We build custom metal cabinets for hospital pharmacies. Our customers want a self-driving delivery robot that takes urgent medicines to the wards, so that nurses no longer fetch them.

1. We expect to sell 100 a year. Works cost: under 9,000 euros. No single tool may cost more than 5,000 euros, and two fitters build each robot.
2. Four compartments, each with its own door and lock, all served from one long side so that the robot can stand along a wall. Each takes our tote (360 x 240 mm, 300 mm high) and 10 kg, so 40 kg in all. No compartment floor lies under 350 mm.
3. Doors stay locked without power. Staff can open them with a key when the battery is flat. The robot reads the UHF tags on the totes.
4. Top speed 1.8 m/s. Ten hours on a charge, driving a third of the time.
5. It climbs ramps of 8 degrees fully laden, and holds there when parked. It keeps its drive over dips and humps of 20 mm.
6. Laden, it stops from full speed within 1.2 m on a level floor. It notices people, furniture and stairs in time.
7. At most 550 mm wide, so that a 750 mm doorway leaves 100 mm each side; at most 900 mm long, 1,400 mm high and 100 kg empty.
8. Empty, it must not tip when pushed sideways at the cabinet's top edge with 15% of its weight.
9. It charges at our existing dock, which has two sprung contacts on its centreline, 60 and 109 mm above the floor, and gives up to 5 A.
10. One person can roll a dead robot away without tools. An emergency stop is within reach.
11. Standing staff use a touchscreen; patients hear a voice and see from the front that it is awake. It uses the hospital's 5G network.
12. Indoor use, wiped daily with disinfectant.

## Design

I start with the weight. I plan on 82 kg empty, but size the drive for 92 kg, so 132 kg laden. On 8 degrees that pulls back with 132 × 9.81 × 0.139 = 180 N. That force, the grip to hold it and the narrow stance decide the base.

**Four totes under 1,400 mm**

Four compartments in one stack fail at once: a floor at 350 mm plus four totes of 300 mm is 1,550 mm before any shelf. I put two above two, with all doors on the left side. Each liner is 266 mm wide, 349 mm high and 414 mm deep inside, so the tote goes in with room for fingers. The lowest floor is 413 mm up, which leaves the space below for battery, drive and boards.

The cabinet is a welded frame of 24 aluminium tubes, 25 x 25 and 25 x 40 mm. Sheet liners stand on its rails. This is the maker's own trade and needs a jig but no mould. Walls are 2 mm, and 3 mm in the two uprights that carry the hinges.

**Keeping the drive wheels loaded**

Two drive wheels in the middle let the robot turn on the spot, with casters at the corners. The usual way to keep the middle wheels down is a spring. Set for half of the empty weight, it gives 451 N, and laden on the ramp the tyres need a friction of 180 / 451 = 0.40. Instead I join each drive wheel to the rear caster behind it by a rocker. Its pivot is 100 mm behind the axle and 175 mm ahead of the caster, so the wheel takes 175 / 275 = 64% of what the pivot bears. With the mass about 15 mm behind the axle, the drive wheels carry about half of the robot, empty or laden. The ramp then needs about 0.3. The rocker swings 7 degrees each way, which covers a dip or hump of about 22 mm, and there is no spring for the cabinet to sway on.

The ramp takes 180 × 0.07 / 2 = 6.3 N m a wheel. A bought 140 mm hub motor gives 8.5 N m rated and 25.5 N m peak, and at 246 rpm it runs 1.8 m/s. It needs no gearbox, and its drive, encoder and brake come built in. The brake is applied by springs and holds 9 N m. Both together give 257 N, which slows 132 kg at 1.95 m/s²: 0.83 m from full speed, plus 0.18 m for 0.1 s of delay. Downhill only 77 N is left, so the navigation must keep the speed low on ramps.

Within 3 m of the stairs on its map the robot drives at 1 m/s at most. If a wet floor still gives a friction of 0.2, the drive wheels slow it there at about 0.2 × 9.81 / 2 = 1 m/s², and it stops in 0.5 + 0.1 = 0.6 m, where its floor sensors see 1.15 m ahead. The wet-floor test may lower that speed, and the ramp test sets the cap on acceleration uphill.

Each brake has a hand lever with a red handle behind an opening in the skirt. Lifted into its detent, it frees the wheel without power. The robot parks 200 mm off walls, so that a hand can reach the right handle and the key locks above it.

The axle's flats are clamped in a milled 6061 rocker, which turns in two plastic bushes on a 20 mm shaft. The shaft's supports stand between a 4 mm steel bottom plate and a 6 mm aluminium deck. Six 16 mm posts carry the cabinet over the deck. They are slim because two laser scanners, at opposite corners, look out through the 24 mm slot between skirt and sensor band.

**Doors, locks and power**

Motors on four doors would add four drives to the cost and could trap fingers, so staff swing the doors by hand. Each door is a folded 2 mm aluminium tray on two concealed hinges, and opens 123 degrees. A solenoid lock at the centre post stays caught without power. The hook's pivot lies on the line of the pull, so pulling cannot lift it. A key on the right side turns a rod whose cam frees both locks of a tier. The lock wires run between the compartments, so none crosses a hinge. A tag antenna sits in the back of each liner.

The battery is 48 V, 22 Ah lithium iron phosphate, low between the wheels: 1,056 Wh / 80 W mean = 13.2 hours, and 10.6 when it is worn to 80%. A pack of 18 Ah would then last only 8.6 hours. It feeds the wheels through a relay that the stop button drops. A converter makes 12 V for the rest. One riser behind the front cover joins base and roof, and each wheel's cable has a loop for the rocker's travel.

**Covers at a hundred a year**

Injection moulds for shells over 400 mm wide would break the tool limit many times over. I vacuum-form the end covers, skirt, sensor band and roof from ABS, which asks for draft, rounded edges and openings cut on a router. The skirt and band have 3 degrees of draft. The roof has to be plastic anyway, since the 5G antennas lie beneath it. It slopes 24 degrees toward the doors for the 10.1 inch screen. Two LED eyes and a mouth lamp in a dark window show that the robot is awake.

Sheet-metal parts are laser-cut and bent. Computers, scanners, cameras, locks and casters are bought.

**Building and servicing it**

The rockers go on the bottom plate with their wheels and rear casters, then the deck closes the base. The battery slides in from the rear. Boards and scanners follow, and two fitters set the welded cabinet on its posts. Locks, liners, face, buttons and ceiling come next, then roof, doors and covers. Each half of skirt and band slides on until its two tongues are in their slots, and takes four screws at the sides. To change the battery, one takes off the rear halves of skirt and band, undoes two tray screws through the deck and unplugs three cables, one of them the skirt's. The two locks of a tier share their screws, so to change one, the hatches in both compartments come off, with two rivets each to drill out; I accept that for security.

**Against the brief**

- *Cost and tools:* not costed; a priced parts list, the two fitters' hours and quotes for the forming tools have to show both limits before release. Formed covers and the welded frame serve both, and hand-worked doors save cost.
- *Totes, floor height, one side:* met, with 266 x 349 x 414 mm inside and 413 mm to the lowest floor. The 10 kg loads are to be tested.
- *Locks, key and tags:* locking without power is met, and so is the key release while the right side is free; tag reading is to be tested.
- *Speed:* met, 1.8 m/s.
- *Ten hours:* to be tested. Worn to 80%, the battery still gives 10.6 hours, if a measurement confirms the 80 W. Above 84 W it needs a larger pack.
- *Ramp:* the torque is met, 6.3 N m against 8.5 driving and 9 braking. Grip is to be tested: I estimate that parking nose down needs a friction of 0.31, or 0.35 with only the front compartments full. At a wet floor's 0.2 it would slide, so it has to be kept off wet ramps unless tyres with more grip are found; the buyer has to be asked. With only the rear ones full it has to start gently uphill, or the front casters lift.
- *Dips and humps:* met as drawn, but narrowly: about 22 mm, and just under 21 mm when all casters are turned toward the drive wheels. That leaves under 1 mm for tolerances and tread wear, whose limits have to be worked out.
- *Stopping:* met by calculation, 1.0 m where the floor's friction is 0.5 or more; a wet floor with 0.2 is a miss, at 1.62 + 0.18 = 1.8 m. On wet floors the speed has to be held to 1.4 m/s, which gives 1.1 m and is to be tested. In reverse the full brakes can lift the front casters, so it backs at 0.3 m/s at most. Two floor sensors look 1.15 m ahead of the casters for stairs. Noticing people in time is missed: the scanners are not safety-rated, and the thin bumper has too little stroke to stop the robot at speed. Detection of furniture and stairs is to be tested.
- *Size:* met over switch strips, bumper and stop button: 482 mm wide, 783 mm long, 1,263 mm high. Casters turned outward make it 515 mm wide.
- *Mass:* 82 to 92 kg by estimate, to be weighed.
- *Side push:* missed at the worst caster position. I estimate that it tips toward the doors at 126 to 137 N, where 15% of 91.5 kg is 135 N. The width limit leaves room for a wider stance, so a tilt test has to come before the cover tools are cut.
- *Dock:* the heights are met; the copper strips are centred at 60 and 109 mm, each 22 mm high. Charging isn't shown: the buyer has to tell us the dock's voltage, which must suit the battery, and its polarity, as our upper strip is plus.
- *Dead robot:* met by the two brake handles while both sides are free; the push itself is to be tried.
- *Emergency stop:* met at the rear, missed at the front. Someone in front has to reach round.
- *Screen, voice, face, 5G:* provided; reception is to be tested.
- *Disinfectant:* to be tested on the formed ABS, above all at its cut edges, and on the acrylic face window, which alcohol can craze. For that we need the names of the hospital's agents.

The model below has none of these changes yet, and all three have to come before release:

1. Move the drive wheels 25 mm out on each side, but the casters and the four floor sensors that watch beside them only 15 mm: at 25 mm, casters turned outward would reach 565 mm. The stance grows by about 20 mm at the mass, and 898 × 20 / 1,200 adds 15 N, so 141 N at worst, at 545 mm width over the casters. Rockers, plates, skirt and cables have to be worked out for it, and the tilt test must confirm it.
2. Fit a safety-rated front scanner that applies the brakes through safety-rated relays; it needs more height and part of the 9,000 euros. Its place, its slot and the relay circuit have to be worked out.
3. Put a second stop button at the front, in series with the first. A place where a bump doesn't press it, and a plug for its leads, have to be worked out.

design.py (build123d, millimetres) builds the pieces and their assembly, and ends with product, the parts list, where each made piece names the folder of its shop programs. Its other words: bodies: what moves as one, the first standing still; joins: how the copies of a body hold; joints: a tree, each at 0 in the pose drawn; stops: copies that meet at the end of a range; rolls: how it runs on the floor; order: each copy with the way it comes from, and how far; show: about six seconds of the product at work; along: threaded on before the wire is fixed; bends: pressed aside as the other moves; carries: the load of its use; yearly: how many are made in a year; spec: the ratings, loads, sizes and flows of such a product; drives: what moves each axis; tools: tool points with their payload; harnesses: wires and cables with their ends, holds and runs, cut to length. Part 1 of 4:

FILE: design.py
"""Hospital medicine delivery robot: a four-door cabinet on a differential-drive base. It drives toward -y; the doors face +x."""
import contextlib
import functools
import math

from build123d import *


LOW = (Align.CENTER, Align.CENTER, Align.MIN)
HIGH = (Align.CENTER, Align.CENTER, Align.MAX)
CUT = Mode.SUBTRACT
SIDES = (1, -1)


def four(x, y):
    return [(x, -y), (x, y), (-x, -y), (-x, y)]


def shifted(points, by):
    return [(x + by[0], y + by[1]) for x, y in points]


# ---------------------------------------------------------------- outside
HALF_W, HALF_L, CORNER = 235, 375, 45  # cabinet in plan
CAB_Z0, CAB_Z1 = 387, 1183  # lower and upper edge of the cabinet's covers
COVER_T, COVER_EDGE, COVER_Z1 = 2.5, 337.5, CAB_Z1 - 1.5  # wall as formed; where the end covers stop at the sides and under the roof
FACE_W, FACE_Z0, FACE_R, FACE_T, FACE_LEDGE = 354, 814, 28, 3, 16
EYE_X, EYE_Z, EYE_D, EYE_RING, PUPIL_D, LENS_T = 85, 1000, 86, 6, 6, 5
MOUTH_Z, MOUTH_D = 906, 18
TRIM_T = 2
BUMPER_Z0, BUMPER_Z1 = 390, 445  # bumper across the front
MAT_T, MAT_SOCKET, MAT_BOSS, MAT_BOSS_H, MAT_HOLE = 3, (-110, 428), 12, 8, 14  # switch mat under the bumper; its socket passes the cover
GUARD_OUTLINE = [(186, 545), (223, 497), (223, 505), (205, 553), (205, 750), (221, 786), (221, 794), (186, 752)]  # corner guard, x and z
DRAFT = 3
LEAN = math.tan(math.radians(DRAFT))
BASE_T, BASE_EDGE = 2.3, 7  # wall of skirt and sensor band as formed; radius at the scanner slot
SKIRT_X, SKIRT_Y, SKIRT_R, SKIRT_Z0, SKIRT_Z1 = 229, 352, 49, 35, 214
BAND_X, BAND_Y, BAND_R, BAND_Z0, BAND_Z1 = 226, 356, 48, 238, 386
SEAM = 1  # between the front and rear halves
LEDGE_X, LEDGE_Y = 210, 317  # inner edge of the ledges at the scanner slot
END_ARCH = [(60, 20), (140, 100), (260, 100), (260, 20)]  # caster arch from the front, x and z
SIDE_ARCH = [(-10, 65), (170, 65), (240, 122), (300, 122), (335, 95), (335, 30), (-10, 30)]  # from the side, y and z
SONAR_Z, SONAR_PITCH, SONAR_D, SONAR_HOLE = 137, 26, 14, 18
SONAR_X = {-1: 96, 1: 112}  # front and rear; the battery passes between the rear ones
STRIP_W, STRIP_H, STRIP_T, STRIP_R, STRIP_Z = 76, 22, 3, 4, (109, 60)
CAMERAS, LENS_PITCH, LENS_D, LENS_HOLE = ((-48, 352), (48, 332)), 25, 10, 16  # x and z of each depth camera
CAMERA_TILTS, CAMERA_BACK = (20, -20), 35  # one looks up at what the cabinet would hit, the other down at feet and stairs
LIDAR_X, LIDAR_Y, LIDAR_D = SKIRT_X - SKIRT_R, SKIRT_Y - SKIRT_R, 54
SWITCH_Y, SWITCH_Z, SWITCH_PORT = 145, 135, (26, 48, 6)  # main switch on the right side
SHELL_SCREWS, SKIRT_SCREW_Z, BAND_SCREW_Z = (40, 175), 191, 368
EDGE_W, EDGE_T, EDGE_SOCKET, EDGE_PAD = 10, 4, (-137, 80), 22  # switch strip along the skirt's whole lower edge; y and z of its socket
HANDLE_PORT, HANDLE_PORT_AT = (52, 74, 16), (-94, 120)  # opening for the brake handle on each side
TONGUE_W, TONGUE_H, TONGUE_L, TONGUE_LEAD, TONGUE_SLOT = 16, 8, 23, 2, (17, 8.6)  # two tongues carry the nose of each half of skirt and band
TONGUE_Z, LUG_X, LUG_Y, LUG_W, LUG_H = 155, 128, 348, 27, 26  # the skirt's enter the sensors' own brackets, the band's lugs under the cabinet
RIM_Z0, RIM_T, RIM_EDGE, RIM_FLANGE = CAB_Z1 + 0.5, 2.5, 5.5, 16
ROOF_Z, ROOF_T, ROOF_INSET, HUMP = 1234, 2.35, 1, 29
SCREEN_W, SCREEN_H, SCREEN_TILT, SCREEN_FOOT = 222, 125, 24, (192, 1205)  # glass; x and z of its lower edge
EAVE_Z = 1195  # the roof's edge over the doors
PANEL_W, PANEL_H, PANEL_Z = 190, 76, 1095  # opening for the buttons in the rear cover
VENT_X, VENT_Z, VENT_L, VENT_W, VENT_PITCH, VENTS = 52, (1000, 470), 56, 5, 10, 6

# ---------------------------------------------------------------- chassis
PLATE_Z, PLATE_T, DECK_Z, DECK_T = 35, 4, 170, 6  # undersides and thicknesses
PLATE_TOP, DECK_TOP = PLATE_Z + PLATE_T, DECK_Z + DECK_T
PLATE_QUARTER = [(120, 36), (150, 36), (150, 80), (222, 80), (222, 188), (116, 188), (116, 336)]
PLATE_TAIL = [(147, 188), (147, 212), (134, 222), (116, 222), PLATE_QUARTER[-1]]  # at the rear it reaches under the rockers' tails
DECK_R = 44
PILLAR_AF, PILLAR_L = 13, DECK_Z - PLATE_TOP
WHEEL_D, WHEEL_W, TRACK, AXLE_D, AXLE_FLATS, AXLE_BORE, AXLE_L = 140, 45, 400, 15, 12, 8, 76
AXLE_Z = WHEEL_D / 2
BRAKE_D, BRAKE_T, BRAKE_GAP = 94, 20, 1  # 9 N m a wheel, 257 N in all; laden, a slope of 8 degrees takes 6.3 N m
# Each brake has a hand lever. Lifted into its detent it holds the brake off without power, and its switch disables that wheel's drive
LEVER_L, LEVER_W, LEVER_T, LEVER_RING, LEVER_REST, LEVER_LIFT, HANDLE_D, HANDLE_L = 100, 18, 4, (36, 44), 18, 20, 14, 57
LEVER_IN = (WHEEL_W + BRAKE_T) / 2 + BRAKE_GAP
CASTER_X, CASTER_Y, CASTER_H, CASTER_D, CASTER_TRAIL = 190, {-1: -260, 1: 275}, 100, 75, 30
CASTER_HOLES, CASTER_PLATE_T = four(25.75, 30.75), 2.5
# The front casters are fixed under the deck. On each side a rocker carries the drive wheel and the rear caster, so the drive wheels bear half
# of the weight, empty or laden, and follow a dip or hump of 23 mm. The high pivot keeps their load when they brake: laden they hold
# 8 degrees downhill at a friction of 0.31, and pass the brakes' full force at 0.5. Empty, a caster lifts at 2.7 m/s2; the drives are set to 0.8
ARM_X, SHAFT_D, SHAFT_Y, SHAFT_Z, SWING = 139, 20, 100, 135, 7
CARRIER_W, CARRIER_H, CARRIER_ENDS, HEAD_W, HEAD_D, HUMP_TOP, HUMP_FOOT, HUMP_R = 30, CASTER_H - AXLE_Z, (-66, 232), 48, 32, 20, 50, 15
CLAMP_L, CLAMP_H, CLAMP_GAP, CLAMP_Y = 52, 18.5, 0.5, 17
ARM_BUSH_D, ARM_BUSH_L, ARM_FLANGE, ARM_FLANGE_T, ARM_PLAY = 23, 16.5, 30, 1.5, 0.15
SUPPORT_W, SUPPORT_L = 15, 35
SUPPORT_OFF = (HEAD_W + SUPPORT_W) / 2 + ARM_FLANGE_T + ARM_PLAY
SHAFT_L = round(2 * SUPPORT_OFF + SUPPORT_W)
INNER_SUPPORTS, OUTER_SUPPORTS = ([(s * (ARM_X + e * SUPPORT_OFF), SHAFT_Y) for s in SIDES] for e in (-1, 1))
SIDE_PILLAR, END_PILLAR = (ARM_X + SUPPORT_OFF, 160), (105, 288)
SIDE_PILLARS, END_PILLARS = four(*SIDE_PILLAR)[::2], four(*END_PILLAR)
POST_D, POST_EDGE, POSTS = 16, 0.6, [*four(115, 265), *[(s * 152, SHAFT_Y) for s in SIDES]]  # carry the cabinet across the scanner slot; two stand over the rockers' pivots
AXLE_SLOT, BLOCK_R = AXLE_D + 0.2, 6
TAIL_SCREW_Y, TAIL_PLATE_T, TAIL_PLATE_RIM = (192, 220), 6, 10
BUFFER_D, BUFFER_BORE, BUFFER_H, BUFFER_X = 20, 6, 16, 135
RISE, SLANT = math.tan(math.radians(SWING)), 1 / math.cos(math.radians(SWING))
SHAFT_UP, BUFFER_DOWN = SHAFT_Z - AXLE_Z, SHAFT_Z - PLATE_TOP - BUFFER_H
KNEE_Y = round(SHAFT_Y - (BUFFER_DOWN * SLANT - SHAFT_UP) / RISE, 1)  # from here the rocker's nose slopes up, to land flat on its buffer
BUFFER_Y = (-47, round(SHAFT_Y + (BUFFER_DOWN - SHAFT_UP * SLANT) / RISE - BUFFER_D / 2))
HANGER_T, HANGER_W, HANGER_SPAN, HANGER_L, HANGER_HOLES = 3, 70, 102, 156, [(-20, -67), (20, -67), (0, 67)]
BATTERY_W, BATTERY_L, BATTERY_H, BATTERY_Y = 140, 404, 118, -12
THIN, STRAP_W, PAD_T, PAD_SQUEEZE = 1.5, 30, 3, 1
STRAP_HOLES = four(85, 162)
TRAY_W, TRAY_TAIL, TRAY_SCREWS, TRAY_PEGS = 192, 76, [(-25, 324), (25, 324)], [(-20, -229), (20, -229)]
NOSE_Y, NOSE_T, NOSE_FEET = 338, 2, [(-55, 20), (55, 20)]  # outer face of the sensor brackets
SONAR_EAR, CLIFF_Z, CLIFF_EAR, CLIFF_PORT, CLIFF_SEAT = 28, 100, 17, 19, 20
CLIFF_ROLL = 50  # the four low cliff sensors look outward, at the floor 25 mm or more outside the casters' tracks
# Two more look through the scanner slot at the floor 1.15 m ahead of the casters; a laden stop from 1.8 m/s takes 1.0 m, with 0.1 s of delay
LOOKOUT_AT, LOOKOUT_DIP, LOOKOUT_TOE, LOOKOUT_W, LOOKOUT_REACH, LOOKOUT_FEET = (62, -285, 228), 12, 10, 44, 17, [(-12, 33), (12, 33)]
CORNER_HOLES = [(-20, 18), (20, 18)]
BLOCK_W, BLOCK_H, BLOCK_T, BLOCK_PAD, BLOCK_Z, STUD_X = 104, 80, 20, 5, sum(STRIP_Z) / 2, 22
BLOCK_SCREWS, STUD_L, PLAIN_NUT_H, RING_T = four(45, 20), 35, 3.2, 0.8
SWITCH_X, SWITCH_FEET, SWITCH_CUT, SWITCH_DEPTH, SWITCH_TAB = -222, [(18, -15), (18, 15)], (16, 37), 54, 11
RESISTORS, RESISTOR_HOLES = [(s * 165, 168) for s in (1, -1)], [(-20, -11), (20, 11)]
FRONT_PORT, REAR_PORT, DECK_PORT = (0, -268), (112, 215), 40
DECK_PORTS = [FRONT_PORT, *[(s * REAR_PORT[0], REAR_PORT[1]) for s in SIDES]]
SHELF_W, SHELF_L, SHELF_T, SHELF_TOP, SHELF_FEET = 180, 130, 2, 248, four(70, 75)  # the boards stand above the scanner slot, behind the sensor band
LIDARS, LIDAR_HOLES, LIDAR_H = [(LIDAR_X, -LIDAR_Y), (-LIDAR_X, LIDAR_Y)], four(22.5, 22.5), 50
CAMERA_SCREW, CAMERA_TAB, CAMERA_FEET = 22.5, 70, [(-48, -275), (48, -275)]
RAIL_T, RAIL_L, RAIL_H = 2, 370, 25  # cover rails
RAIL_REACH = SKIRT_X + (SKIRT_Z1 - SKIRT_SCREW_Z) * LEAN - BASE_T - SIDE_PILLAR[0]  # from its bolts to the cover's inner face
BAND_RAIL_X = BAND_X + (BAND_SCREW_Z - BAND_Z0) * LEAN - BASE_T - RAIL_REACH

# ---------------------------------------------------------------- cabinet
DOOR_EDGE, DOOR_H, DOOR_GAP, DOOR_MID = 330, 389, 3, 780.5
DOOR_Z = [DOOR_MID + s * (DOOR_H + DOOR_GAP) / 2 for s in (1, -1)]  # upper, lower
DOORS = {1: (-1, 0, 0), 2: (1, 0, 92), 3: (-1, 1, 112), 4: (1, 1, 74)}
DOOR_SWING, DOOR_OVER = 123, 0.18  # the leaf then lies against its stop; pushed 1 mm past its catch, against the lock guard
PIVOT_IN, PIVOT_BACK = 7.5, 11  # hinge axis from the door's face and edge
PIVOT_X, PIVOT_Y = HALF_W - PIVOT_IN, DOOR_EDGE - PIVOT_BACK
SKIN_T, DOOR_T, DOOR_RELIEF, STILE_T, HINGE_STILE_W, INNER_T = 1.5, 2, 5, 15, 25, 3
# Hinges and stop bear 100 N on the edge of a fully open door: 880 N on each pin, 1,870 N on the stop
HINGE_FOOT, HINGE_T, HINGE_W, HINGE_L, HINGE_NOSE, HINGE_HOLES, PIN_D, PIN_L = 6, 6, 25, 92, 7, (32, 84), 6, 14
HINGE_WALL, HINGE_PLAY, HINGE_ACCESS = 3, 7, 15  # wall of the hinge uprights, and their holes for the screws and the screws' heads
PIN_FIT, BUSH_D, BUSH_L, ROD_PORT = PIN_D - 0.02, PIN_D + 2, 8, 10
STRIKER_SLOT, STRIKER_SLOT_Y, GUARD, GUARD_L = (7.5, 17, 2.2), 7.75, 6, 120  # a bar between the slots closes the way in from the door gap
STILE_L, STILE_X = DOOR_H - 2 * (HINGE_FOOT + 1), PIVOT_IN - DOOR_T - STILE_T
STRIKER_Y, STRIKER_T, STRIKER_HOLES = PIVOT_Y - 10, 3, [(-3, -14), (-3, 14)]
INNER_SCREW_Y, INNER_SCREW_Z = (11, STRIKER_Y - STILE_T / 2), (-165, 0, 165)
FRAME_X, FRAME_Y, TUBE, UPRIGHT, TUBE_WALL, TIER = 208, 333, 25, 40, 2, 381  # frame of 25 x 25 and 40 x 25 tube
RAIL_Z = [CAB_Z0 + TUBE / 2 + k * TIER for k in range(3)]
FRAME_TOP, TUBE_X = RAIL_Z[2] + TUBE / 2, FRAME_X - TUBE / 2
BAY_W, BAY_H = FRAME_Y - 1.5 * UPRIGHT, TIER - TUBE
BAY_Y, CROSS_Y, UPRIGHT_Y = (UPRIGHT + BAY_W) / 2, FRAME_Y - UPRIGHT + TUBE / 2, FRAME_Y - UPRIGHT / 2
# A liner stands on the sills and against the middle posts; the play for the welded frame lies above it and on its outer side
LINER_T, LINER_PLAY, LINER_RIVET = 1.5, 4, 110
LINER_W, LINER_H = BAY_W - LINER_PLAY, BAY_H - LINER_PLAY
LINER_Y, LINER_Z = UPRIGHT / 2 + LINER_W, [z + TUBE / 2 + LINER_H / 2 for z in (RAIL_Z[1], RAIL_Z[0])]
DIVIDER_Y = -UPRIGHT / 2  # back of the front compartments' dividers
RIVET_HOLE, PILOT, ACCESS = 4.3, 3.3, 10  # blind rivets 4, with room for the powder; tapping screws 4.2; a driver's way
ANTENNA, ANTENNA_SCREW = 84, 52  # window for the tag antenna
GASKET_W, GASKET_T, GASKET_FOOT, LIP_T, LIP_LEAN = 4.5, 8.5, 1.5, 0.9, 25  # lip seal of 50 Shore A: the door bends it by 1.5 mm with under 10 N
HATCH_X, HATCH_W, HATCH_H, HATCH_LAP = 130, 120, 124, 7  # service opening beside each lock
HATCH_RIVETS = [(HATCH_X, s * (HATCH_H / 2 + HATCH_LAP)) for s in SIDES]
JAMB_W, JAMB_T, JAMB_FIX = 50, 3, (455, 700, 860, 1105)  # door stop strips, flanges and screws of the right cover
STOP_RIVETS = [(FRAME_X - 7, z + up) for z in DOOR_Z for up in (-150, -50, 50, 150)]
FLOOR_T, CEILING_T, CEILING_Y = 4, 2, 362
FLOOR_Z, CEILING_TOP = CAB_Z0 - FLOOR_T, FRAME_TOP + CEILING_T
RISER, PORT = (-160, -336), 30  # cable way behind the front cover
CEILING_PORTS = [RISER, (10, 0), (-RISER[0], -RISER[1])]
CEILING_TIES = {"top_front": (-170, -255), "top_middle": (-178, -110), "top_rear": (-175, 85), "lock_top": (10, -75), "display_feed": (-40, -55), "panel_rear": (85, 235), "panel_middle": (64, 60), "panel_front": (64, -80)}
TIE_RISE = 8.5
CEILING_PITCH = 157
CEILING_SCREWS = [p for s in SIDES for p in four(TUBE_X, BAY_Y + s * CEILING_PITCH / 2)]
ROOF_POSTS, ROOF_POST_D = [(x, s * CROSS_Y) for x in (-140, 55) for s in (1, -1)], 14
ROOF_HOOKS, ROOF_HOOK, ROOF_HOOK_DEEP = [(-130, s * 283) for s in SIDES], 10, 14  # slant through the ceiling at 45 degrees
ROOF_SCREWS, ROOF_BLOCK = [(222, s * 150) for s in SIDES], (10, 30)  # the shut upper doors cover them
TAB_W, TAB_L, TAB_H, TAB_X, TAB_HOLE = 30, 32, 15, 105, 23.5  # cover blocks
TAB_LEAD, TAB_PLAY = 2, 2  # lead-in; gap between the upper blocks and the ceiling
PEG_SLOT, PEG_SHIFT = 5.8, 10  # bayonet slots in the ceiling
LOCK_X, LOCK_Y, LOCK_L, LOCK_T, LOCK_PLATE_T = 205.5, 8, 72, 13, 3  # the locks' noses lie inside the centre post
LOCK_WINDOW, LOCK_WINDOW_UP = (33, 55, 4), 1.5  # in the back of the post
LOCK_HOLES, HOOK_PIVOT, HOOK_LIFT = [(-62, -15), (-32, -15)], (-38, 4), 12  # the pivot lies on the line of the pull, which so cannot lift the hook
ROD_UP, ROD_D, ROD_X0, ROD_X1, ROD_SPIGOT, ROD_FLAT = 37, 8, -217.5, 189, 7.2, 3  # manual release
CAM_D, CAM_THROW, CAM_T, CAM_X = 26, 6, 8, LOCK_X - 83
CAM_BORE, FLAT_L = ROD_D + 0.1, 10
CARRIER_HAT_W, HAT_SCREW_X = 200, 80  # brackets of the face board and the buttons
PANEL_Y, PANEL_T, BUTTON_X, SPEAKER_PITCH, FAN_PITCH = 364, 2, 62, 53, 50
SCREEN_SINK, SCREEN_CASE, SCREEN_SCREWS = 6.8, (139, 240, 12), (-40, 35)  # the case lies under the roof
SCREEN_GASKET_T, CRADLE_HOLES = 6, [(125, -90), (125, 90)]  # the roof squeezes the foam by 26 to 33%

# ---------------------------------------------------------------- boards and bought electronics
PCB_T, PCB_R, STANDOFF = 1.6, 3, 10
POWER_BOARD, HUB_BOARD, LOCK_BOARD, FACE_BOARD = (170, 120), (170, 120), (150, 90), (270, 170)
POWER_AT, HUB_AT, LOCK_BOARD_AT, FACE_BOARD_Z = (0, 225), (0, -155), (-20, -190), 972
FACE_BOARD_HOLES, FACE_BRACKET_Y = four(85, 78), 355.9
# Cased units: size, place, and sockets as name: (plug, side, offset along that side)
UNITS = {
    "Navigation computer": ((170, 120, 38), (0, 70, DECK_TOP), {"lan": ("RJ45", "-y", -68), "dc": ("pluggable 5.08 2", "-y", -40), "bus": ("pluggable 3.81 5", "-y", -10), "usb1": ("USB-A", "-y", 22), "usb2": ("USB-A", "-y", 45), "usb3": ("USB-A", "-y", 68), "usb4": ("USB-A", "-x", 20)}),
    "Converter": ((64, 74, 32), (-42, -140, DECK_TOP), {"in": ("pluggable 5.08 2", "-x", 22), "out": ("pluggable 5.08 2", "-x", -22)}),
    "Inertial unit": ((36, 40, 16), (60, -125, DECK_TOP), {"bus": ("JST XH 4", "+x", -12)}),
    "Display computer": ((130, 90, 26), (-30, 130, CEILING_TOP), {"dc": ("JST XH 4", "-y", -10), "reader": ("USB-A", "-x", 15), "mic": ("JST PH 2", "+x", -10), "screen": ("USB-C", "-y", 15), "lan": ("RJ45", "+y", -30), "speaker": ("JST XH 2", "+y", 45)}),
    "5G modem": ((70, 80, 28), (-154.5, 235, CEILING_TOP), {"dc": ("JST XH 2", "-y", 15), "base": ("RJ45", "-y", -15), "lan": ("RJ45", "+x", 24)}),
    "Tag reader": ((60, 90, 18), (-100, 0, CEILING_TOP), {"usb": ("USB-C", "+y", -20), **{f"rf{k + 1}": ("SMA", "-x", y) for k, y in enumerate((-33, 33, -11, 11))}}),
}


def level(z):
    return Plane.XY.offset(z)


def across(y):
    """Sketch plane with x and z as they are; it extrudes toward -y."""
    return Plane.XZ.offset(-y)


def along(x):
    """Sketch plane with y and z as they are; it extrudes toward +x."""
    return Plane.YZ.offset(x)


def holes(plane, points, d, depth, both=False):
    """Round holes from a plane into the piece being built."""
    with BuildSketch(plane) as circles:
        with Locations(*points):
            Circle(d / 2)
    extrude(circles.sketch, amount=depth, both=both, mode=CUT)


def block(x0, x1, y0, y1, z0, z1, mode=Mode.ADD):
    with Locations(((x0 + x1) / 2, (y0 + y1) / 2, (z0 + z1) / 2)):
        Box(abs(x1 - x0), abs(y1 - y0), abs(z1 - z0), mode=mode)


def outline(points, mode=Mode.ADD):
    """A polygon in the sketch being built, whichever way round its points run."""
    area = sum(a[0] * b[1] - a[1] * b[0] for a, b in zip(points, [*points[1:], points[0]]))
    Polygon(*(points if area > 0 else points[::-1]), align=None, mode=mode)


def folded(plane, path, t, r):
    """The section of a folded sheet: path runs along one face, the metal lies on its left, r is the inner radius."""
    points = [Vector(*p) for p in path]
    ways = [(b - a).normalized() for a, b in zip(points, points[1:])]
    lefts = [Vector(-w.Y, w.X) for w in ways]
    back = [p + (a + b) * (t / (1 + a.dot(b))) for p, a, b in zip(points, [lefts[0], *lefts], [*lefts, lefts[-1]])]
    with BuildSketch(plane) as section:
        outline([(p.X, p.Y) for p in points + back[::-1]])
        for k in range(1, len(points) - 1):
            radii = (r + t, r) if ways[k].dot(lefts[k - 1]) > 0 else (r, r + t)
            for corner, radius in zip((points[k], back[k]), radii):
                fillet(section.vertices().sort_by_distance(corner)[0], radius)
    return section.sketch


PITCH = {3: 0.5, 4: 0.7, 5: 0.8, 6: 1, 8: 1.25}
TAP_DRILL = {3: 2.5, 4: 3.3, 5: 4.2, 6: 5, 8: 6.8}
CLEAR = {3: 3.4, 4: 4.5, 5: 5.5, 6: 6.6, 8: 9}
CLINCH = {3: (4.2, 6.3, 1.5), 4: (5.4, 7.9, 2), 6: (8.7, 11, 4)}  # clinch nuts: hole, body, height
THREAD_DEPTH, LOOSE_M4, SINK, INSERT_HOLE = {3: 6, 6: 14, 8: 18}, 5, {3: 6.72, 6: 13.44}, {3: 4, 4: 5}
X, Y, Z = Vector(1, 0, 0), Vector(0, 1, 0), Vector(0, 0, 1)


def facing(point, way, x_dir=None):
    """A place whose z axis points that way."""
    return Plane(point, x_dir=x_dir or (Y if abs(way.X) > 0.9 else X), z_dir=way).location


def blind(places, d, depth, thread=None):
    """Drilled blind holes down from each place; with a thread they are tapped to depth and drilled three pitches deeper."""
    drilled = depth + 3 * PITCH[thread] if thread else depth
    with Locations(*places):
        if thread:
            Cylinder(thread / 2, depth, align=HIGH, mode=CUT)
        Cylinder(d / 2, drilled, align=HIGH, mode=CUT)
        with Locations((0, 0, -drilled)):
            Cone(0, d / 2, 0.3 * d, align=HIGH, mode=CUT)


def tapped(places, thread, depth):
    blind(places, TAP_DRILL[thread], depth, thread)


def turned(profile):
    """Revolves a profile of (radius, z) into the piece being built."""
    with BuildSketch(Plane.XZ) as section:
        outline(profile)
    revolve(section.sketch, axis=Axis.Z)


# ---------------------------------------------------------------- end covers
def cabinet_body(inset, z0, z1, edge=COVER_EDGE):
    """The front end of the cabinet's skin, less inset all round."""
    with BuildPart() as body:
        with BuildSketch(level(z0)):
            RectangleRounded(2 * (HALF_W - inset), 2 * (HALF_L - inset), CORNER - inset)
        extrude(amount=z1 - z0)
        split(bisect_by=across(-edge), keep=Keep.TOP)
    return body.part


def face_outline(y, grow, top):
    with BuildSketch(across(y)) as face:
        with Locations((0, FACE_Z0 - grow)):
            Rectangle(FACE_W + 2 * grow, top - FACE_Z0 + grow, align=(Align.CENTER, Align.MIN))
        fillet(face.vertices().group_by(Axis.Y)[0], FACE_R + grow)
    return face.sketch


def face_recess(wall):
    """The seat of the face window, with sloping sides; with a wall, its back."""
    with BuildPart() as recess:
        loft([face_outline(-HALF_L - 1 + wall, 3.2 + 0.55 * wall, CAB_Z1 + 80), face_outline(-HALF_L + FACE_T + wall, 0.7 + 0.55 * wall, CAB_Z1 + 80)], ruled=True)
    return recess.part


def face_opening():
    with BuildSketch(across(-COVER_EDGE)) as opening:
        with Locations((0, (FACE_Z0 + CAB_Z1 - FACE_LEDGE) / 2)):
            RectangleRounded(FACE_W - 2 * FACE_LEDGE, CAB_Z1 - FACE_Z0 - 3 * FACE_LEDGE, 15)
    return opening.sketch


def rear_openings():
    with BuildSketch(across(-COVER_EDGE)) as openings:
        with Locations((0, PANEL_Z)):
            RectangleRounded(PANEL_W, PANEL_H, 12)
        with Locations(*[(s * VENT_X, z) for s in SIDES for z in VENT_Z]):
            with GridLocations(0, VENT_PITCH, 1, VENTS):
                SlotOverall(VENT_L, VENT_W)
    return openings.sketch


def make_front_cover():
    with BuildPart() as room:
        add(cabinet_body(COVER_T, CAB_Z0 - 1, CAB_Z1 + 1, COVER_EDGE - 1))
        add(face_recess(COVER_T), mode=CUT)
    with BuildPart() as cover:
        add(cabinet_body(0, CAB_Z0, COVER_Z1))
        add(face_recess(0), mode=CUT)
        add(room.part, mode=CUT)
        extrude(face_opening(), amount=CORNER, mode=CUT)
        holes(across(-COVER_EDGE), [MAT_SOCKET], MAT_HOLE, CORNER)
    return cover.part


def make_rear_cover():
    with BuildPart() as cover:
        add(cabinet_body(0, CAB_Z0, COVER_Z1))
        add(cabinet_body(COVER_T, CAB_Z0 - 1, CAB_Z1 + 1, COVER_EDGE - 1), mode=CUT)
        extrude(rear_openings(), amount=CORNER, mode=CUT)
    return cover.part


def make_face_window():
    with BuildPart() as window:
        extrude(face_outline(-HALF_L + FACE_T, 0, COVER_Z1), amount=FACE_T, dir=(0, -1, 0))
        holes(across(-HALF_L), [(s * EYE_X, EYE_Z) for s in SIDES], EYE_D, -FACE_T)
        holes(across(-HALF_L), [(0, MOUTH_Z)], MOUTH_D, -FACE_T)
    return window.part


def ring(outer, bore, high):
    with BuildPart() as part:
        Cylinder(outer / 2, high, align=LOW)
        if bore:
            Hole(bore / 2)
    return part.part


CEMENT = 0.1  # play of the light guides, which are cemented into the window


def make_eye_light_guide():
    return ring(EYE_D - CEMENT, EYE_D - 2 * EYE_RING, LENS_T)


def make_eye_disc():
    return ring(EYE_D - 2 * EYE_RING - CEMENT, PUPIL_D, FACE_T)


def make_pupil_light_guide():
    return ring(PUPIL_D - CEMENT, 0, FACE_T)


def make_mouth_lens():
    return ring(MOUTH_D - CEMENT, 0, LENS_T)


def wrapped(shape, t=TRIM_T, lift=0):
    """Adds a strip of sheet that lies on the front cover, or lift above it, within an outline seen from the front."""
    with BuildPart(mode=Mode.PRIVATE) as patch:
        extrude(shape, amount=CORNER, dir=(0, -1, 0))
        add(cabinet_body(-lift, CAB_Z0, CAB_Z1, COVER_EDGE - 1), mode=Mode.INTERSECT)
    for face in patch.faces().filter_by(lambda f: f.normal_at().Y < -0.3):
        thicken(face, amount=t)


def bumper_outline():
    with BuildSketch(across(-COVER_EDGE)) as shape:
        outline([(-226, BUMPER_Z0), (226, BUMPER_Z0), (203, BUMPER_Z1), (-203, BUMPER_Z1)])
        fillet(shape.vertices().group_by(Axis.Y)[-1], 30)
    return shape.sketch


def make_bumper_band():
    with BuildPart() as band:
        wrapped(bumper_outline(), lift=MAT_T)
    return band.part


def corner_guard(side):
    with BuildSketch(across(-COVER_EDGE)) as shape:
        outline([(side * x, z) for x, z in GUARD_OUTLINE])
    with BuildPart() as guard:
        wrapped(shape.sketch)
    return guard.part


def make_left_corner_guard():
    return corner_guard(1)


def make_right_corner_guard():
    return corner_guard(-1)


# ---------------------------------------------------------------- skirt and sensor band
def tub(x, y, r, closed, mouth, inset=0):
    """A drafted body with a rounded edge at its closed end, less inset."""
    way = math.copysign(1, mouth - closed)
    with BuildPart() as body:
        for z in (closed + way * inset, mouth):
            grow = abs(z - closed) * LEAN - inset
            with BuildSketch(level(z)):
                RectangleRounded(2 * (x + grow), 2 * (y + grow), r + grow)
        loft(ruled=True)
        fillet(body.edges().group_by(Axis.Z)[0 if way > 0 else -1], BASE_EDGE - inset)
    return body.part


def skirt_body(inset=0, past=0):
    return tub(SKIRT_X, SKIRT_Y, SKIRT_R, SKIRT_Z1, SKIRT_Z0 - past, inset)


def band_body(inset=0, past=0):
    return tub(BAND_X, BAND_Y, BAND_R, BAND_Z0, BAND_Z1 + past, inset)


def ledge_opening(z, scanner):
    with BuildSketch(level(z)) as opening:
        RectangleRounded(2 * LEDGE_X, 2 * LEDGE_Y, 20)
        if scanner:
            with Locations((LIDAR_X, -LIDAR_Y + 20)):
                SlotCenterToCenter(40, 2 * (LEDGE_X - LIDAR_X), rotation=90)
    return opening.sketch


def end_cuts(strips):
    with BuildSketch(across(-LIDAR_Y + 10)) as cuts:
        for s in SIDES:
            outline([(s * x, z) for x, z in END_ARCH])
        fillet([v for v in cuts.vertices() if abs(abs(v.X) - END_ARCH[1][0]) < 1], 25)
        if strips:
            with Locations(*[(0, z) for z in STRIP_Z]):
                RectangleRounded(STRIP_W + 4, STRIP_H + 4, 6)
    return cuts.sketch


def side_cut():
    with BuildSketch(along(0)) as cut:
        outline([(-y, z) for y, z in SIDE_ARCH])
        fillet([v for v in cut.vertices() if (round(-v.X), round(v.Y)) in SIDE_ARCH[1:4]], 20)
    return cut.sketch


def switch_port():
    """In the rear skirt, which is drawn as a front one."""
    with BuildSketch(along(LEDGE_X)) as port:
        with Locations((-SWITCH_Y, SWITCH_Z)):
            RectangleRounded(*SWITCH_PORT)
    return port.sketch


def handle_port():
    with BuildSketch(along(0)) as port:
        with Locations(HANDLE_PORT_AT):
            RectangleRounded(*HANDLE_PORT)
    return port.sketch


def shell_seats(x, closed, z, ends=SIDES):
    """Seats of the screws on the sloping sides of the skirt or the sensor band."""
    tilt = math.copysign(DRAFT, closed - z)
    return [Location((s * (x + abs(closed - z) * LEAN), e * y, z), (0, s * (90 - tilt), 0)) for e in ends for s in SIDES for y in SHELL_SCREWS]


SONAR_EYES = {end: [(s * x + e * SONAR_PITCH / 2, SONAR_Z) for s in SIDES for e in SIDES] for end, x in SONAR_X.items()}
CAMERA_EYES = [(x + k * LENS_PITCH, z) for x, z in CAMERAS for k in (-1, 0, 1)]
CAMERA_SEATS = [Pos(x, -BAND_Y - (z - BAND_Z0) * LEAN, z) * Rot(90 - tilt, 0, 0) * Pos(0, 0, -CAMERA_BACK) for (x, z), tilt in zip(CAMERAS, CAMERA_TILTS)]


def skirt_half(front):
    with BuildPart() as skirt:
        add(skirt_body())
        add(skirt_body(BASE_T, 1), mode=CUT)
        split(bisect_by=across(-SEAM / 2), keep=Keep.TOP)
        extrude(ledge_opening(SKIRT_Z1, True), amount=5, both=True, mode=CUT)
        extrude(side_cut(), amount=HALF_W + 20, both=True, mode=CUT)
        extrude(end_cuts(front), amount=90, dir=(0, -1, 0), mode=CUT)
        holes(across(-LEDGE_Y), SONAR_EYES[-1 if front else 1], SONAR_HOLE, 60)
        with Locations(*shell_seats(SKIRT_X, SKIRT_Z1, SKIRT_SCREW_Z, [-1])):
            Cylinder(CLEAR[5] / 2, 10, mode=CUT)
        holes(along(-LEDGE_X), [EDGE_SOCKET], MAT_HOLE, -40)
        if front:
            extrude(handle_port(), amount=HALF_W + 20, both=True, mode=CUT)
        else:
            extrude(switch_port(), amount=40, mode=CUT)
    return skirt.part


def make_front_skirt():
    return skirt_half(True)


def make_rear_skirt():
    return skirt_half(False)


def band_half(front):
    with BuildPart() as band:
        add(band_body())
        add(band_body(BASE_T, 1), mode=CUT)
        split(bisect_by=across(-SEAM / 2), keep=Keep.TOP)
        extrude(ledge_opening(BAND_Z0, False), amount=5, both=True, mode=CUT)
        with Locations(*shell_seats(BAND_X, BAND_Z0, BAND_SCREW_Z, [-1])):
            Cylinder(CLEAR[5] / 2, 10, mode=CUT)
        if front:
            holes(across(-LEDGE_Y), CAMERA_EYES, LENS_HOLE, 60)
    return band.part


def make_front_sensor_band():
    return band_half(True)


def make_rear_sensor_band():
    return band_half(False)


TONGUE_SECTION = [(y, s * z) for s in (-1, 1) for y, z in ((round(s * TONGUE_H / 2 * LEAN, 2), TONGUE_H / 2), (TONGUE_L - 2 * TONGUE_LEAD, TONGUE_H / 2), (TONGUE_L, TONGUE_H / 2 - TONGUE_LEAD))[::-s]]


def make_cover_tongue():
    """Its root leans with the wall, to which it is cemented in a jig that is pinned in the cover's holes."""
    with BuildPart() as tongue:
        with BuildSketch(along(0)):
            outline(TONGUE_SECTION)
        extrude(amount=TONGUE_W / 2, both=True)
    return tongue.part


def tongue_slot(x, z, t):
    """Cuts the slot for a cover's tongue through a sheet that lies from y = 0 to t."""
    block(x - TONGUE_SLOT[0] / 2, x + TONGUE_SLOT[0] / 2, 0, t, z - TONGUE_SLOT[1] / 2, z + TONGUE_SLOT[1] / 2, CUT)


def make_band_lug():
    with BuildPart() as lug:
        block(-LUG_W / 2, LUG_W / 2, 0, FLOOR_T, -LUG_H, 0)
        fillet(lug.edges().filter_by(Axis.Y).group_by(Axis.Z)[0], 4)
        tongue_slot(0, BAND_SCREW_Z - FLOOR_Z, FLOOR_T)
    return lug.part


# ---------------------------------------------------------------- roof
def ease(value, start, end):
    t = min(max((value - start) / (end - start), 0), 1)
    return t * t * (3 - 2 * t)


def lower_of(a, b, blend):
    """The lower of two surfaces, blended where they cross."""
    return min(a, b) - max(blend - abs(a - b), 0) ** 2 / (4 * blend)


def roof_height(x, y):
    """The roof: a flat top, the screen's hump, and its slope down to the eave, which fades into the end caps."""
    top = ROOF_Z + HUMP * ease(x, -130, 50) * (1 - ease(abs(y), 105, 255))
    slope = SCREEN_FOOT[1] + (SCREEN_FOOT[0] - x) * math.tan(math.radians(SCREEN_TILT))
    side = lower_of(top, -lower_of(-slope, -EAVE_Z, 6), 9)
    return side + (top - side) * 0.9 * ease(abs(y), 215, 365)


@functools.cache
def under_roof(drop):
    """All that lies more than drop below the roof's outer face."""
    xs, foot = range(-252, 253, 14), RIM_Z0 - 30
    with BuildPart() as body:
        for y in range(-400, 401, 25):
            steep = [math.hypot(1, roof_height(x + 0.5, y) - roof_height(x - 0.5, y), roof_height(x, y + 0.5) - roof_height(x, y - 0.5)) for x in xs]
            row = [(x, roof_height(x, y) - drop * s) for x, s in zip(xs, steep)]
            with BuildSketch(across(y)):
                with BuildLine():
                    add(Edge.make_spline([Vector(*p) for p in row], parameters=[float(x) for x in xs]))
                    Polyline(row[-1], (xs[-1], foot), (xs[0], foot), row[0])
                make_face()
        loft()
    return body.part


def rim_lean(z):
    """How far the rim's outer face stands in from the cabinet's at height z."""
    rise = z - RIM_Z0
    return 0.25 * rise + 0.012 * rise * rise


def rim_body(wall=0, past=0):
    with BuildPart() as body:
        for z in (RIM_Z0 - past, 1196, 1209, 1221, ROOF_Z - wall):
            inset = rim_lean(z) + wall * math.hypot(1, rim_lean(z + 0.5) - rim_lean(z - 0.5))
            with BuildSketch(level(z)):
                RectangleRounded(2 * (HALF_W - inset), 2 * (HALF_L - inset), CORNER - inset + rim_lean(z) / 2)
        loft()
        add(under_roof(ROOF_T + ROOF_BOND + wall), mode=Mode.INTERSECT)
        fillet(body.faces().filter_by(GeomType.BSPLINE).sort_by(SortBy.AREA)[-1].outer_wire().edges(), RIM_EDGE - wall)
    return body.part


ROOF_BOND = 0.2  # adhesive between roof and rim


def roof_outline(inset):
    """The line on which the roof meets the rim, seen from above, less inset."""
    cx, cy = HALF_W - CORNER, HALF_L - CORNER
    turns = [math.radians(a) for a in (0, 22.5, 45, 67.5, 90)]
    stations = [(cx, y, 0) for y in (0, 70, 140, 190, 220, 245, 270, 295, 318)] + [(cx, cy, a) for a in turns] + [(x, cy, math.pi / 2) for x in (172, 140, 80)]
    quarters = {}
    for s in SIDES:
        quarters[s] = []
        for x, y, a in stations:
            lean = 0
            for _ in range(12):
                r = CORNER - lean / 2
                centre = (x * (1 - lean / 2 / cx), y * (1 - lean / 2 / cy))
                lean = (lean + rim_lean(roof_height(s * (centre[0] + r * math.cos(a)), centre[1] + r * math.sin(a)) - ROOF_T - ROOF_BOND / 4)) / 2
            quarters[s].append((s * (centre[0] + (r - inset) * math.cos(a)), centre[1] + (r - inset) * math.sin(a)))
    rear = quarters[1] + quarters[-1][::-1]
    with BuildSketch(level(RIM_Z0 - 1)) as shape:
        with BuildLine():
            Spline(*rear, *[(x, -y) for x, y in rear[-2:0:-1]], periodic=True)
        make_face()
    return shape.sketch


TILT = math.radians(SCREEN_TILT)
SCREEN_AT = Location((SCREEN_FOOT[0] - SCREEN_H / 2 * math.cos(TILT), 0, SCREEN_FOOT[1] + SCREEN_H / 2 * math.sin(TILT)), (0, SCREEN_TILT, 0))  # middle of the glass
MIC_AT, MIC_D = (180, -200), 8  # microphone port beside the screen


def screen_opening():
    with BuildSketch(level(RIM_Z0)) as opening:
        with Locations((SCREEN_AT.position.X - 0.6, 0)):
            RectangleRounded(SCREEN_H * math.cos(TILT) + 4, SCREEN_W + 3, 5)
        with Locations(MIC_AT):
            Circle(MIC_D / 2)
    return opening.sketch


def make_roof_rim():
    with BuildPart() as rim:
        add(rim_body())
        add(rim_body(RIM_T, 1), mode=CUT)
        extrude(roof_outline(RIM_FLANGE), amount=100, dir=(0, 0, 1), mode=CUT)
    return rim.part


def make_roof():
    with BuildPart() as roof:
        extrude(roof_outline(ROOF_INSET), amount=100, dir=(0, 0, 1))
        add(under_roof(0), mode=Mode.INTERSECT)
        add(under_roof(ROOF_T), mode=CUT)
        extrude(screen_opening(), amount=100, mode=CUT)
    return roof.part


# ---------------------------------------------------------------- chassis
def board_holes(size, at=(0, 0)):
    """Screws at the corners; the large boards have two more in the middle of their long edges."""
    x, y = size[0] / 2 - 5, size[1] / 2 - 5
    return shifted(four(x, y) + [(0, s * y) for s in SIDES if size != LOCK_BOARD], at)


def unit_holes(*names):
    """Screws in the ears of cased units: four for a large one, else two."""
    points = []
    for name in names:
        (w, l, _), at, _ = UNITS[name]
        points += shifted(four(w / 2 + 6, l / 2 - 12) if l > 100 else [(s * (w / 2 + 6), 0) for s in SIDES], at)
    return points


def end_turn(end):
    """Turns a piece of the front end round for the rear one."""
    return Rot(0, 0, 180 if end > 0 else 0)


DECK_UNITS, TOP_UNITS = list(UNITS)[:3], list(UNITS)[3:]
HANGER_SCREWS = [(s * CASTER_X + u, CASTER_Y[-1] - v) for s in SIDES for u, v in HANGER_HOLES]
NOSE_SCREWS = shifted(NOSE_FEET, (0, -NOSE_Y))
CORNER_SCREWS = [(s * SONAR_X[1] + x, NOSE_Y - y) for s in SIDES for x, y in CORNER_HOLES]
LOOKOUTS = [Pos(s * LOOKOUT_AT[0], LOOKOUT_AT[1], DECK_TOP) * Rot(0, 0, s * LOOKOUT_TOE) for s in SIDES]
LOOKOUT_SEAT = Pos(0, 0, LOOKOUT_AT[2] - DECK_TOP) * Rot(LOOKOUT_DIP, 0, 0)
LOOKOUT_SCREWS = [tuple((at * Pos(*p)).position)[:2] for at in LOOKOUTS for p in LOOKOUT_FEET]
UNDER_RAILS, UNDER_DECK = SIDE_PILLARS + OUTER_SUPPORTS, END_PILLARS + INNER_SUPPORTS
SHELF_SCREWS = shifted(SHELF_FEET, HUB_AT) + shifted(SHELF_FEET, POWER_AT)
RESISTOR_SCREWS = [p for at in RESISTORS for p in shifted(RESISTOR_HOLES, at)]
LIDAR_SCREWS = [p for at in LIDARS for p in shifted(LIDAR_HOLES, at)]


def make_bottom_plate():
    half = [(x, -y) for x, y in PLATE_QUARTER[::-1]] + PLATE_QUARTER[:-2] + PLATE_TAIL
    with BuildPart() as plate:
        with BuildSketch() as shape:
            outline(half + [(-x, y) for x, y in half[::-1]])
            fillet(shape.vertices(), 6)
            with Locations((0, -275)):  # air inlet, in front of the battery tray's pegs
                RectangleRounded(110, 40, 15, mode=CUT)
        extrude(amount=PLATE_T)
        holes(Plane.XY, UNDER_RAILS + UNDER_DECK, CLEAR[6], PLATE_T)
        holes(Plane.XY, TRAY_SCREWS + TRAY_PEGS + NOSE_SCREWS + shifted(SWITCH_FEET, (SWITCH_X, SWITCH_Y)), 4, PLATE_T)
        holes(Plane.XY, RESISTOR_SCREWS, 3, PLATE_T)
    return plate.part


def make_deck():
    with BuildPart() as deck:
        with BuildSketch():
            RectangleRounded(2 * (LIDAR_X + DECK_R), 2 * (LIDAR_Y + DECK_R), DECK_R)
        extrude(amount=DECK_T)
        holes(Plane.XY, UNDER_RAILS + UNDER_DECK + HANGER_SCREWS, CLEAR[6], DECK_T)
        holes(Plane.XY, POSTS, CLEAR[8], DECK_T)
        holes(Plane.XY, DECK_PORTS, DECK_PORT, DECK_T)
        holes(Plane.XY, TRAY_SCREWS, ACCESS, DECK_T)
        holes(Plane.XY, unit_holes(*DECK_UNITS) + SHELF_SCREWS + CORNER_SCREWS + LOOKOUT_SCREWS, 4, DECK_T)
        holes(Plane.XY, LIDAR_SCREWS, 3, DECK_T)
    return deck.part


def both_ends(length):
    return [facing((0, 0, length), Z), facing((0, 0, 0), -Z)]


def make_pillar():
    with BuildPart() as pillar:
        with BuildSketch():
            RegularPolygon(PILLAR_AF / 2, 6, major_radius=False)
        extrude(amount=PILLAR_L)
        tapped(both_ends(PILLAR_L), 6, THREAD_DEPTH[6])
    return pillar.part


def tapped_bar(d, length, thread):
    with BuildPart() as bar:
        Cylinder(d / 2, length, align=LOW)
        chamfer(bar.edges().filter_by(GeomType.CIRCLE), POST_EDGE)
        tapped(both_ends(length), thread, THREAD_DEPTH[thread])
    return bar.part


def make_pivot_shaft():  # bright bar, h9 for the bushes; the threads take a puller
    return tapped_bar(SHAFT_D, SHAFT_L, 8)


def make_shaft_support():
    """Two stand beside each rocker, between bottom plate and deck; a set screw in each holds the shaft."""
    up = SHAFT_Z - PLATE_TOP
    with BuildPart() as support:
        Box(SUPPORT_W, SUPPORT_L, PILLAR_L, align=LOW)
        tapped(both_ends(PILLAR_L), 6, THREAD_DEPTH[6])
        holes(along(0), [(0, up)], SHAFT_D, SUPPORT_W, both=True)  # H7
        holes(across(0), [(0, up)], 4, -SUPPORT_L)
    return support.part


def make_cabinet_post():
    return tapped_bar(POST_D, FLOOR_Z - DECK_TOP, 8)


def carrier_outline():
    nose, tail = CARRIER_ENDS
    hump = [(SHAFT_Y + y, z) for y, z in ((HUMP_FOOT, CARRIER_H), (HUMP_TOP, SHAFT_UP + HUMP_TOP), (-HUMP_TOP, SHAFT_UP + HUMP_TOP), (-HUMP_FOOT, CARRIER_H))]
    with BuildSketch(along(0)) as shape:
        outline([(nose, CARRIER_H), (nose, (KNEE_Y - nose) * RISE), (KNEE_Y, 0), (tail, 0), (tail, CARRIER_H), *hump])
        fillet([v for v in shape.vertices() if abs(v.X - SHAFT_Y) < HUMP_FOOT + 1], HUMP_R)
    return shape.sketch


def make_wheel_carrier():
    """The rocker: its head turns on the shaft, the axle's flat lies in the slot underneath, and its tail takes the caster's bracket."""
    with BuildPart() as carrier:
        extrude(carrier_outline(), amount=CARRIER_W / 2, both=True)
        with Locations(facing((0, SHAFT_Y, SHAFT_UP), X)):
            Cylinder(HEAD_D / 2, HEAD_W)
        holes(along(0), [(SHAFT_Y, SHAFT_UP)], ARM_BUSH_D, HEAD_W, both=True)  # H7 for the bushes
        chamfer(carrier.edges().filter_by(GeomType.CIRCLE).group_by(SortBy.RADIUS)[0], 0.5)
        holes(Plane.XY, [(0, s * CLAMP_Y) for s in SIDES], CLEAR[6], CARRIER_H)
        tapped([Pos(0, y, CARRIER_H) for y in TAIL_SCREW_Y], 8, THREAD_DEPTH[8])
        Box(CARRIER_W, AXLE_SLOT, AXLE_FLATS, mode=CUT)
    return carrier.part


def make_axle_clamp():
    with BuildPart() as clamp:
        with BuildSketch(level(-CLAMP_GAP)):
            RectangleRounded(CARRIER_W, CLAMP_L, BLOCK_R)
        extrude(amount=-CLAMP_H)
        holes(Plane.XY, [(0, s * CLAMP_Y) for s in SIDES], 6, -20)
        Box(CARRIER_W, AXLE_SLOT, AXLE_FLATS, mode=CUT)
    return clamp.part


def make_caster_bracket():
    """Joins a rear caster to its rocker's tail; the origin lies on the caster's axis. Drawn as the left one: the right one is turned over."""
    x, y = (c + TAIL_PLATE_RIM for c in CASTER_HOLES[1])
    screws = [(ARM_X - CASTER_X, v - CASTER_Y[1]) for v in TAIL_SCREW_Y]
    inner, front = screws[0][0] - CARRIER_W / 2, screws[0][1] - 12
    with BuildPart() as bracket:
        with BuildSketch() as shape:
            outline([(inner, front), (inner + CARRIER_W + TAIL_PLATE_RIM, front), (x, -y), (x, y), (-x, y), (inner, -y)])
            fillet(shape.vertices(), TAIL_PLATE_RIM)
        extrude(amount=TAIL_PLATE_T / 2, both=True)
        holes(Plane.XY, CASTER_HOLES + screws, CLEAR[8], TAIL_PLATE_T, both=True)
    return bracket.part


def make_brake_handle():
    """Reaches from the brake's lever past the tyre to the opening in the skirt."""
    with BuildPart() as handle:
        Cylinder(HANDLE_D / 2, HANDLE_L, align=LOW)
        tapped([facing((0, 0, 0), -Z)], 6, THREAD_DEPTH[6])
    return handle.part


def make_travel_buffer():
    return ring(BUFFER_D, BUFFER_BORE, BUFFER_H)


def make_caster_hanger():
    high, span, reach = DECK_Z - CASTER_H - HANGER_T, HANGER_SPAN / 2, HANGER_L / 2
    with BuildPart() as hanger:
        extrude(folded(along(0), [(-reach, high), (-span, high), (-span, 0), (span, 0), (span, high), (reach, high)], HANGER_T, 3), amount=HANGER_W / 2, both=True)
        chamfer(hanger.edges().filter_by(Axis.Z).group_by(Axis.Y)[-1], 20)  # clears the skirt's corner
        holes(Plane.XY, CASTER_HOLES, CLEAR[8], HANGER_T)
        holes(level(high), HANGER_HOLES, CLINCH[6][0], HANGER_T)
    return hanger.part

def make_battery_tray():
    """A drawer that comes out to the rear: its tongue slides under the heads of two pegs, and its tail has the grip and two screws."""
    end, lip, half = BATTERY_L / 2 + 2 * THIN, 12, TRAY_W / 2
    tongue, tail = TRAY_PEGS[0][1] - 18 - BATTERY_Y, TRAY_SCREWS[0][1] + 10 - BATTERY_Y
    with BuildPart() as tray:
        for s in SIDES:
            extrude(folded(along(s * half), [(-end, lip), (-end, 0), (end, 0), (end, lip)], THIN, THIN), amount=half - TRAY_TAIL / 2 - 4, dir=-s * X)
        block(-half, half, 10 - end, end - 10, 0, THIN)
        block(-TRAY_TAIL / 2, TRAY_TAIL / 2, tongue, tail, 0, THIN)
        with BuildSketch():
            with Locations((0, tail - 40)):
                RectangleRounded(50, 36, 10)
            for x, y in shifted(TRAY_PEGS, (0, -BATTERY_Y)):
                outline([(x + s * u, v) for s in SIDES for u, v in ((PEG_SLOT / 2, y + 4), (PEG_SLOT / 2, y - 6), (8, tongue))[::s]])
        extrude(amount=THIN, mode=CUT)
        holes(Plane.XY, STRAP_HOLES, 4, THIN)  # flush studs M4
        holes(Plane.XY, shifted(TRAY_SCREWS, (0, -BATTERY_Y)), LOOSE_M4, THIN)
    return tray.part


def make_battery_strap():
    side, high = BATTERY_W / 2 + 0.5, BATTERY_H + PAD_T - PAD_SQUEEZE
    with BuildPart() as strap:
        extrude(folded(across(0), [(-94, 0), (-side, 0), (-side, high), (side, high), (side, 0), (94, 0)], THIN, THIN), amount=STRAP_W / 2, both=True)
        holes(Plane.XY, [(x, 0) for x, _ in STRAP_HOLES[1:3]], LOOSE_M4, THIN)
    return strap.part


def make_battery_pad():
    with BuildPart() as pad:
        with BuildSketch():
            RectangleRounded(BATTERY_W - 12, STRAP_W - 2, 3)
        extrude(amount=PAD_T)
    return pad.part


def sensor_seats(x, up, sides):
    """Cuts the holes for the skirt's tongue, an ultrasonic unit and a cliff sensor that looks to one of the sides, into a bracket whose origin lies so high up."""
    face, roll = across(NOSE_T), math.radians(CLIFF_ROLL)
    tongue_slot(x, TONGUE_Z - up, NOSE_T)
    with BuildSketch(face) as windows:
        with Locations((x, SONAR_Z - up)):
            RectangleRounded(24, 14, 3)
        with Locations((x, CLIFF_Z - up)):
            Circle(CLIFF_PORT / 2)
    extrude(windows.sketch, amount=NOSE_T, mode=CUT)
    ears = [(e * SONAR_EAR, SONAR_Z) for e in SIDES] + [(s * e * CLIFF_EAR * math.cos(roll), CLIFF_Z + e * CLIFF_EAR * math.sin(roll)) for s in sides for e in SIDES]
    holes(face, shifted(ears, (x, -up)), CLEAR[3], NOSE_T)


def make_sensor_bracket():
    """Stands at the front of the bottom plate with the ultrasonic units, the cliff sensors and the charging block."""
    low, high = CLIFF_Z - CLIFF_SEAT, TONGUE_Z + 11
    middle, charge = (low + high) / 2 - PLATE_TOP, BLOCK_Z - PLATE_TOP
    with BuildPart() as bracket:
        extrude(folded(along(0), [(0, middle), (0, 0), (28, 0)], NOSE_T, NOSE_T), amount=70, both=True)
        with BuildSketch(across(NOSE_T)):
            with Locations((0, middle)):
                RectangleRounded(2 * (SONAR_X[-1] + SONAR_EAR + 7), high - low, 5)
        extrude(amount=NOSE_T)
        with BuildSketch(across(NOSE_T)):
            with Locations((0, charge)):
                RectangleRounded(72, 68, 5)
        extrude(amount=NOSE_T, mode=CUT)
        for s in SIDES:
            sensor_seats(s * SONAR_X[-1], PLATE_TOP, [s])
        holes(across(NOSE_T), shifted(BLOCK_SCREWS, (0, charge)), 4.8, NOSE_T)
        holes(Plane.XY, NOSE_FEET, CLEAR[4], NOSE_T)
    return bracket.part


def make_corner_bracket():
    """Hangs under the deck at each rear corner, beside the battery's way out."""
    with BuildPart() as bracket:
        extrude(folded(along(0), [(28, 0), (0, 0), (0, CLIFF_Z - CLIFF_SEAT - DECK_Z)], NOSE_T, NOSE_T), amount=SONAR_EAR + 7, both=True)
        sensor_seats(0, DECK_Z, SIDES)
        holes(Plane.XY, CORNER_HOLES, CLEAR[4], -NOSE_T)
    return bracket.part


def make_lookout_bracket():
    """Stands on the deck, and aims a cliff sensor through the scanner slot."""
    seat = Plane(LOOKOUT_SEAT)
    knee, tip = seat.origin + seat.y_dir * LOOKOUT_REACH, seat.origin - seat.y_dir * 10
    with BuildPart() as bracket:
        extrude(folded(along(0), [(LOOKOUT_FEET[0][1] + 8, NOSE_T), (knee.Y, NOSE_T), (knee.Y, knee.Z), (tip.Y, tip.Z)], NOSE_T, NOSE_T), amount=LOOKOUT_W / 2, both=True)
        with BuildSketch(seat):
            RectangleRounded(18, 11, 2)
        extrude(amount=-NOSE_T, mode=CUT)
        holes(seat, [(s * CLIFF_EAR, 0) for s in SIDES], CLEAR[3], -NOSE_T)
        holes(Plane.XY, LOOKOUT_FEET, CLEAR[4], NOSE_T)
    return bracket.part


def make_board_shelf():
    half, foot, high = SHELF_L / 2, SHELF_FEET[1][1] + 8, SHELF_TOP - SHELF_T - DECK_TOP
    with BuildPart() as shelf:
        extrude(folded(along(0), [(-foot, 0), (SHELF_T - half, 0), (SHELF_T - half, high), (half - SHELF_T, high), (half - SHELF_T, 0), (foot, 0)], SHELF_T, SHELF_T), amount=SHELF_W / 2, both=True)
        holes(Plane.XY, SHELF_FEET, LOOSE_M4, SHELF_T)
        holes(level(high), board_holes(HUB_BOARD), 4.2, SHELF_T)  # clinch standoffs M3
    return shelf.part


STRIP_ROWS = [(0, z - BLOCK_Z) for z in STRIP_Z]


def make_charging_block():
    with BuildPart() as insulator:
        with BuildSketch():
            RectangleRounded(BLOCK_W, BLOCK_H, BLOCK_R)
        extrude(amount=BLOCK_T - BLOCK_PAD)
        with BuildSketch():
            with Locations(*STRIP_ROWS):
                RectangleRounded(STRIP_W, STRIP_H, STRIP_R)
        extrude(amount=BLOCK_T)
        holes(Plane.XY, [(s * STUD_X, v) for s in SIDES for _, v in STRIP_ROWS], CLEAR[4], BLOCK_T)
        holes(Plane.XY, BLOCK_SCREWS, PILOT, BLOCK_T)
    return insulator.part


def make_charging_strip():
    with BuildPart() as strip:
        with BuildSketch():
            RectangleRounded(STRIP_W, STRIP_H, STRIP_R)
        extrude(amount=STRIP_T)
        holes(Plane.XY, [(s * STUD_X, 0) for s in SIDES], 4, STRIP_T)  # flush studs M4
    return strip.part


def make_switch_bracket():
    high = SWITCH_Z - PLATE_TOP
    with BuildPart() as bracket:
        extrude(folded(across(0), [(0, high + 28), (0, 0), (28, 0)], NOSE_T, NOSE_T), amount=23, both=True)
        with BuildSketch(along(0)):
            with Locations((0, high)):
                Rectangle(*SWITCH_CUT)
        extrude(amount=NOSE_T, mode=CUT)
        holes(Plane.XY, SWITCH_FEET, CLEAR[4], NOSE_T)
    return bracket.part


RAIL_NUTS = [Location((RAIL_REACH + BASE_T, s * y, SKIRT_SCREW_Z - DECK_TOP), (0, -90 - DRAFT, 0)) * Pos(0, 0, BASE_T + RAIL_T) for s in SIDES for y in SHELL_SCREWS]


def make_cover_rail():
    """Its leg leans with the covers' draft: upright on the deck it takes the skirt, hung from the cabinet the sensor band."""
    up = SKIRT_SCREW_Z - DECK_TOP
    heel = RAIL_REACH + up * LEAN
    with BuildPart() as rail:
        extrude(folded(across(0), [(-9, 0), (heel, 0), (heel - RAIL_H * LEAN, RAIL_H)], RAIL_T, RAIL_T), amount=RAIL_L / 2, both=True)
        holes(Plane.XY, [(0, s * y) for s in SIDES for y in (SIDE_PILLAR[1], SHAFT_Y)], CLEAR[6], RAIL_T)
        with Locations(*RAIL_NUTS):
            Cylinder(CLINCH[4][0] / 2, 10, mode=CUT)
    return rail.part


def make_camera_bracket():
    """Hangs under the cabinet's floor, with a tab for each camera."""
    back = CAMERA_FEET[0][1] + 9
    with BuildPart() as bracket:
        for seat in CAMERA_SEATS:
            plane = Plane(seat)
            knee, tip = plane.origin + plane.y_dir * ((FLOOR_Z - plane.origin.Z) / plane.y_dir.Z), plane.origin - plane.y_dir * 14
            extrude(folded(along(plane.origin.X), [(back, FLOOR_Z), (knee.Y, knee.Z), (tip.Y, tip.Z)], NOSE_T, NOSE_T), amount=CAMERA_TAB / 2, both=True)
            with BuildSketch(plane):
                RectangleRounded(22, 14, 3)
            extrude(amount=-NOSE_T, mode=CUT)
            holes(plane, [(s * CAMERA_SCREW, 0) for s in SIDES], CLEAR[3], -NOSE_T)
        block(CAMERAS[0][0], CAMERAS[1][0], back - 30, back, FLOOR_Z - NOSE_T, FLOOR_Z)
        holes(level(FLOOR_Z), CAMERA_FEET, CLEAR[6], -NOSE_T)
    return bracket.part
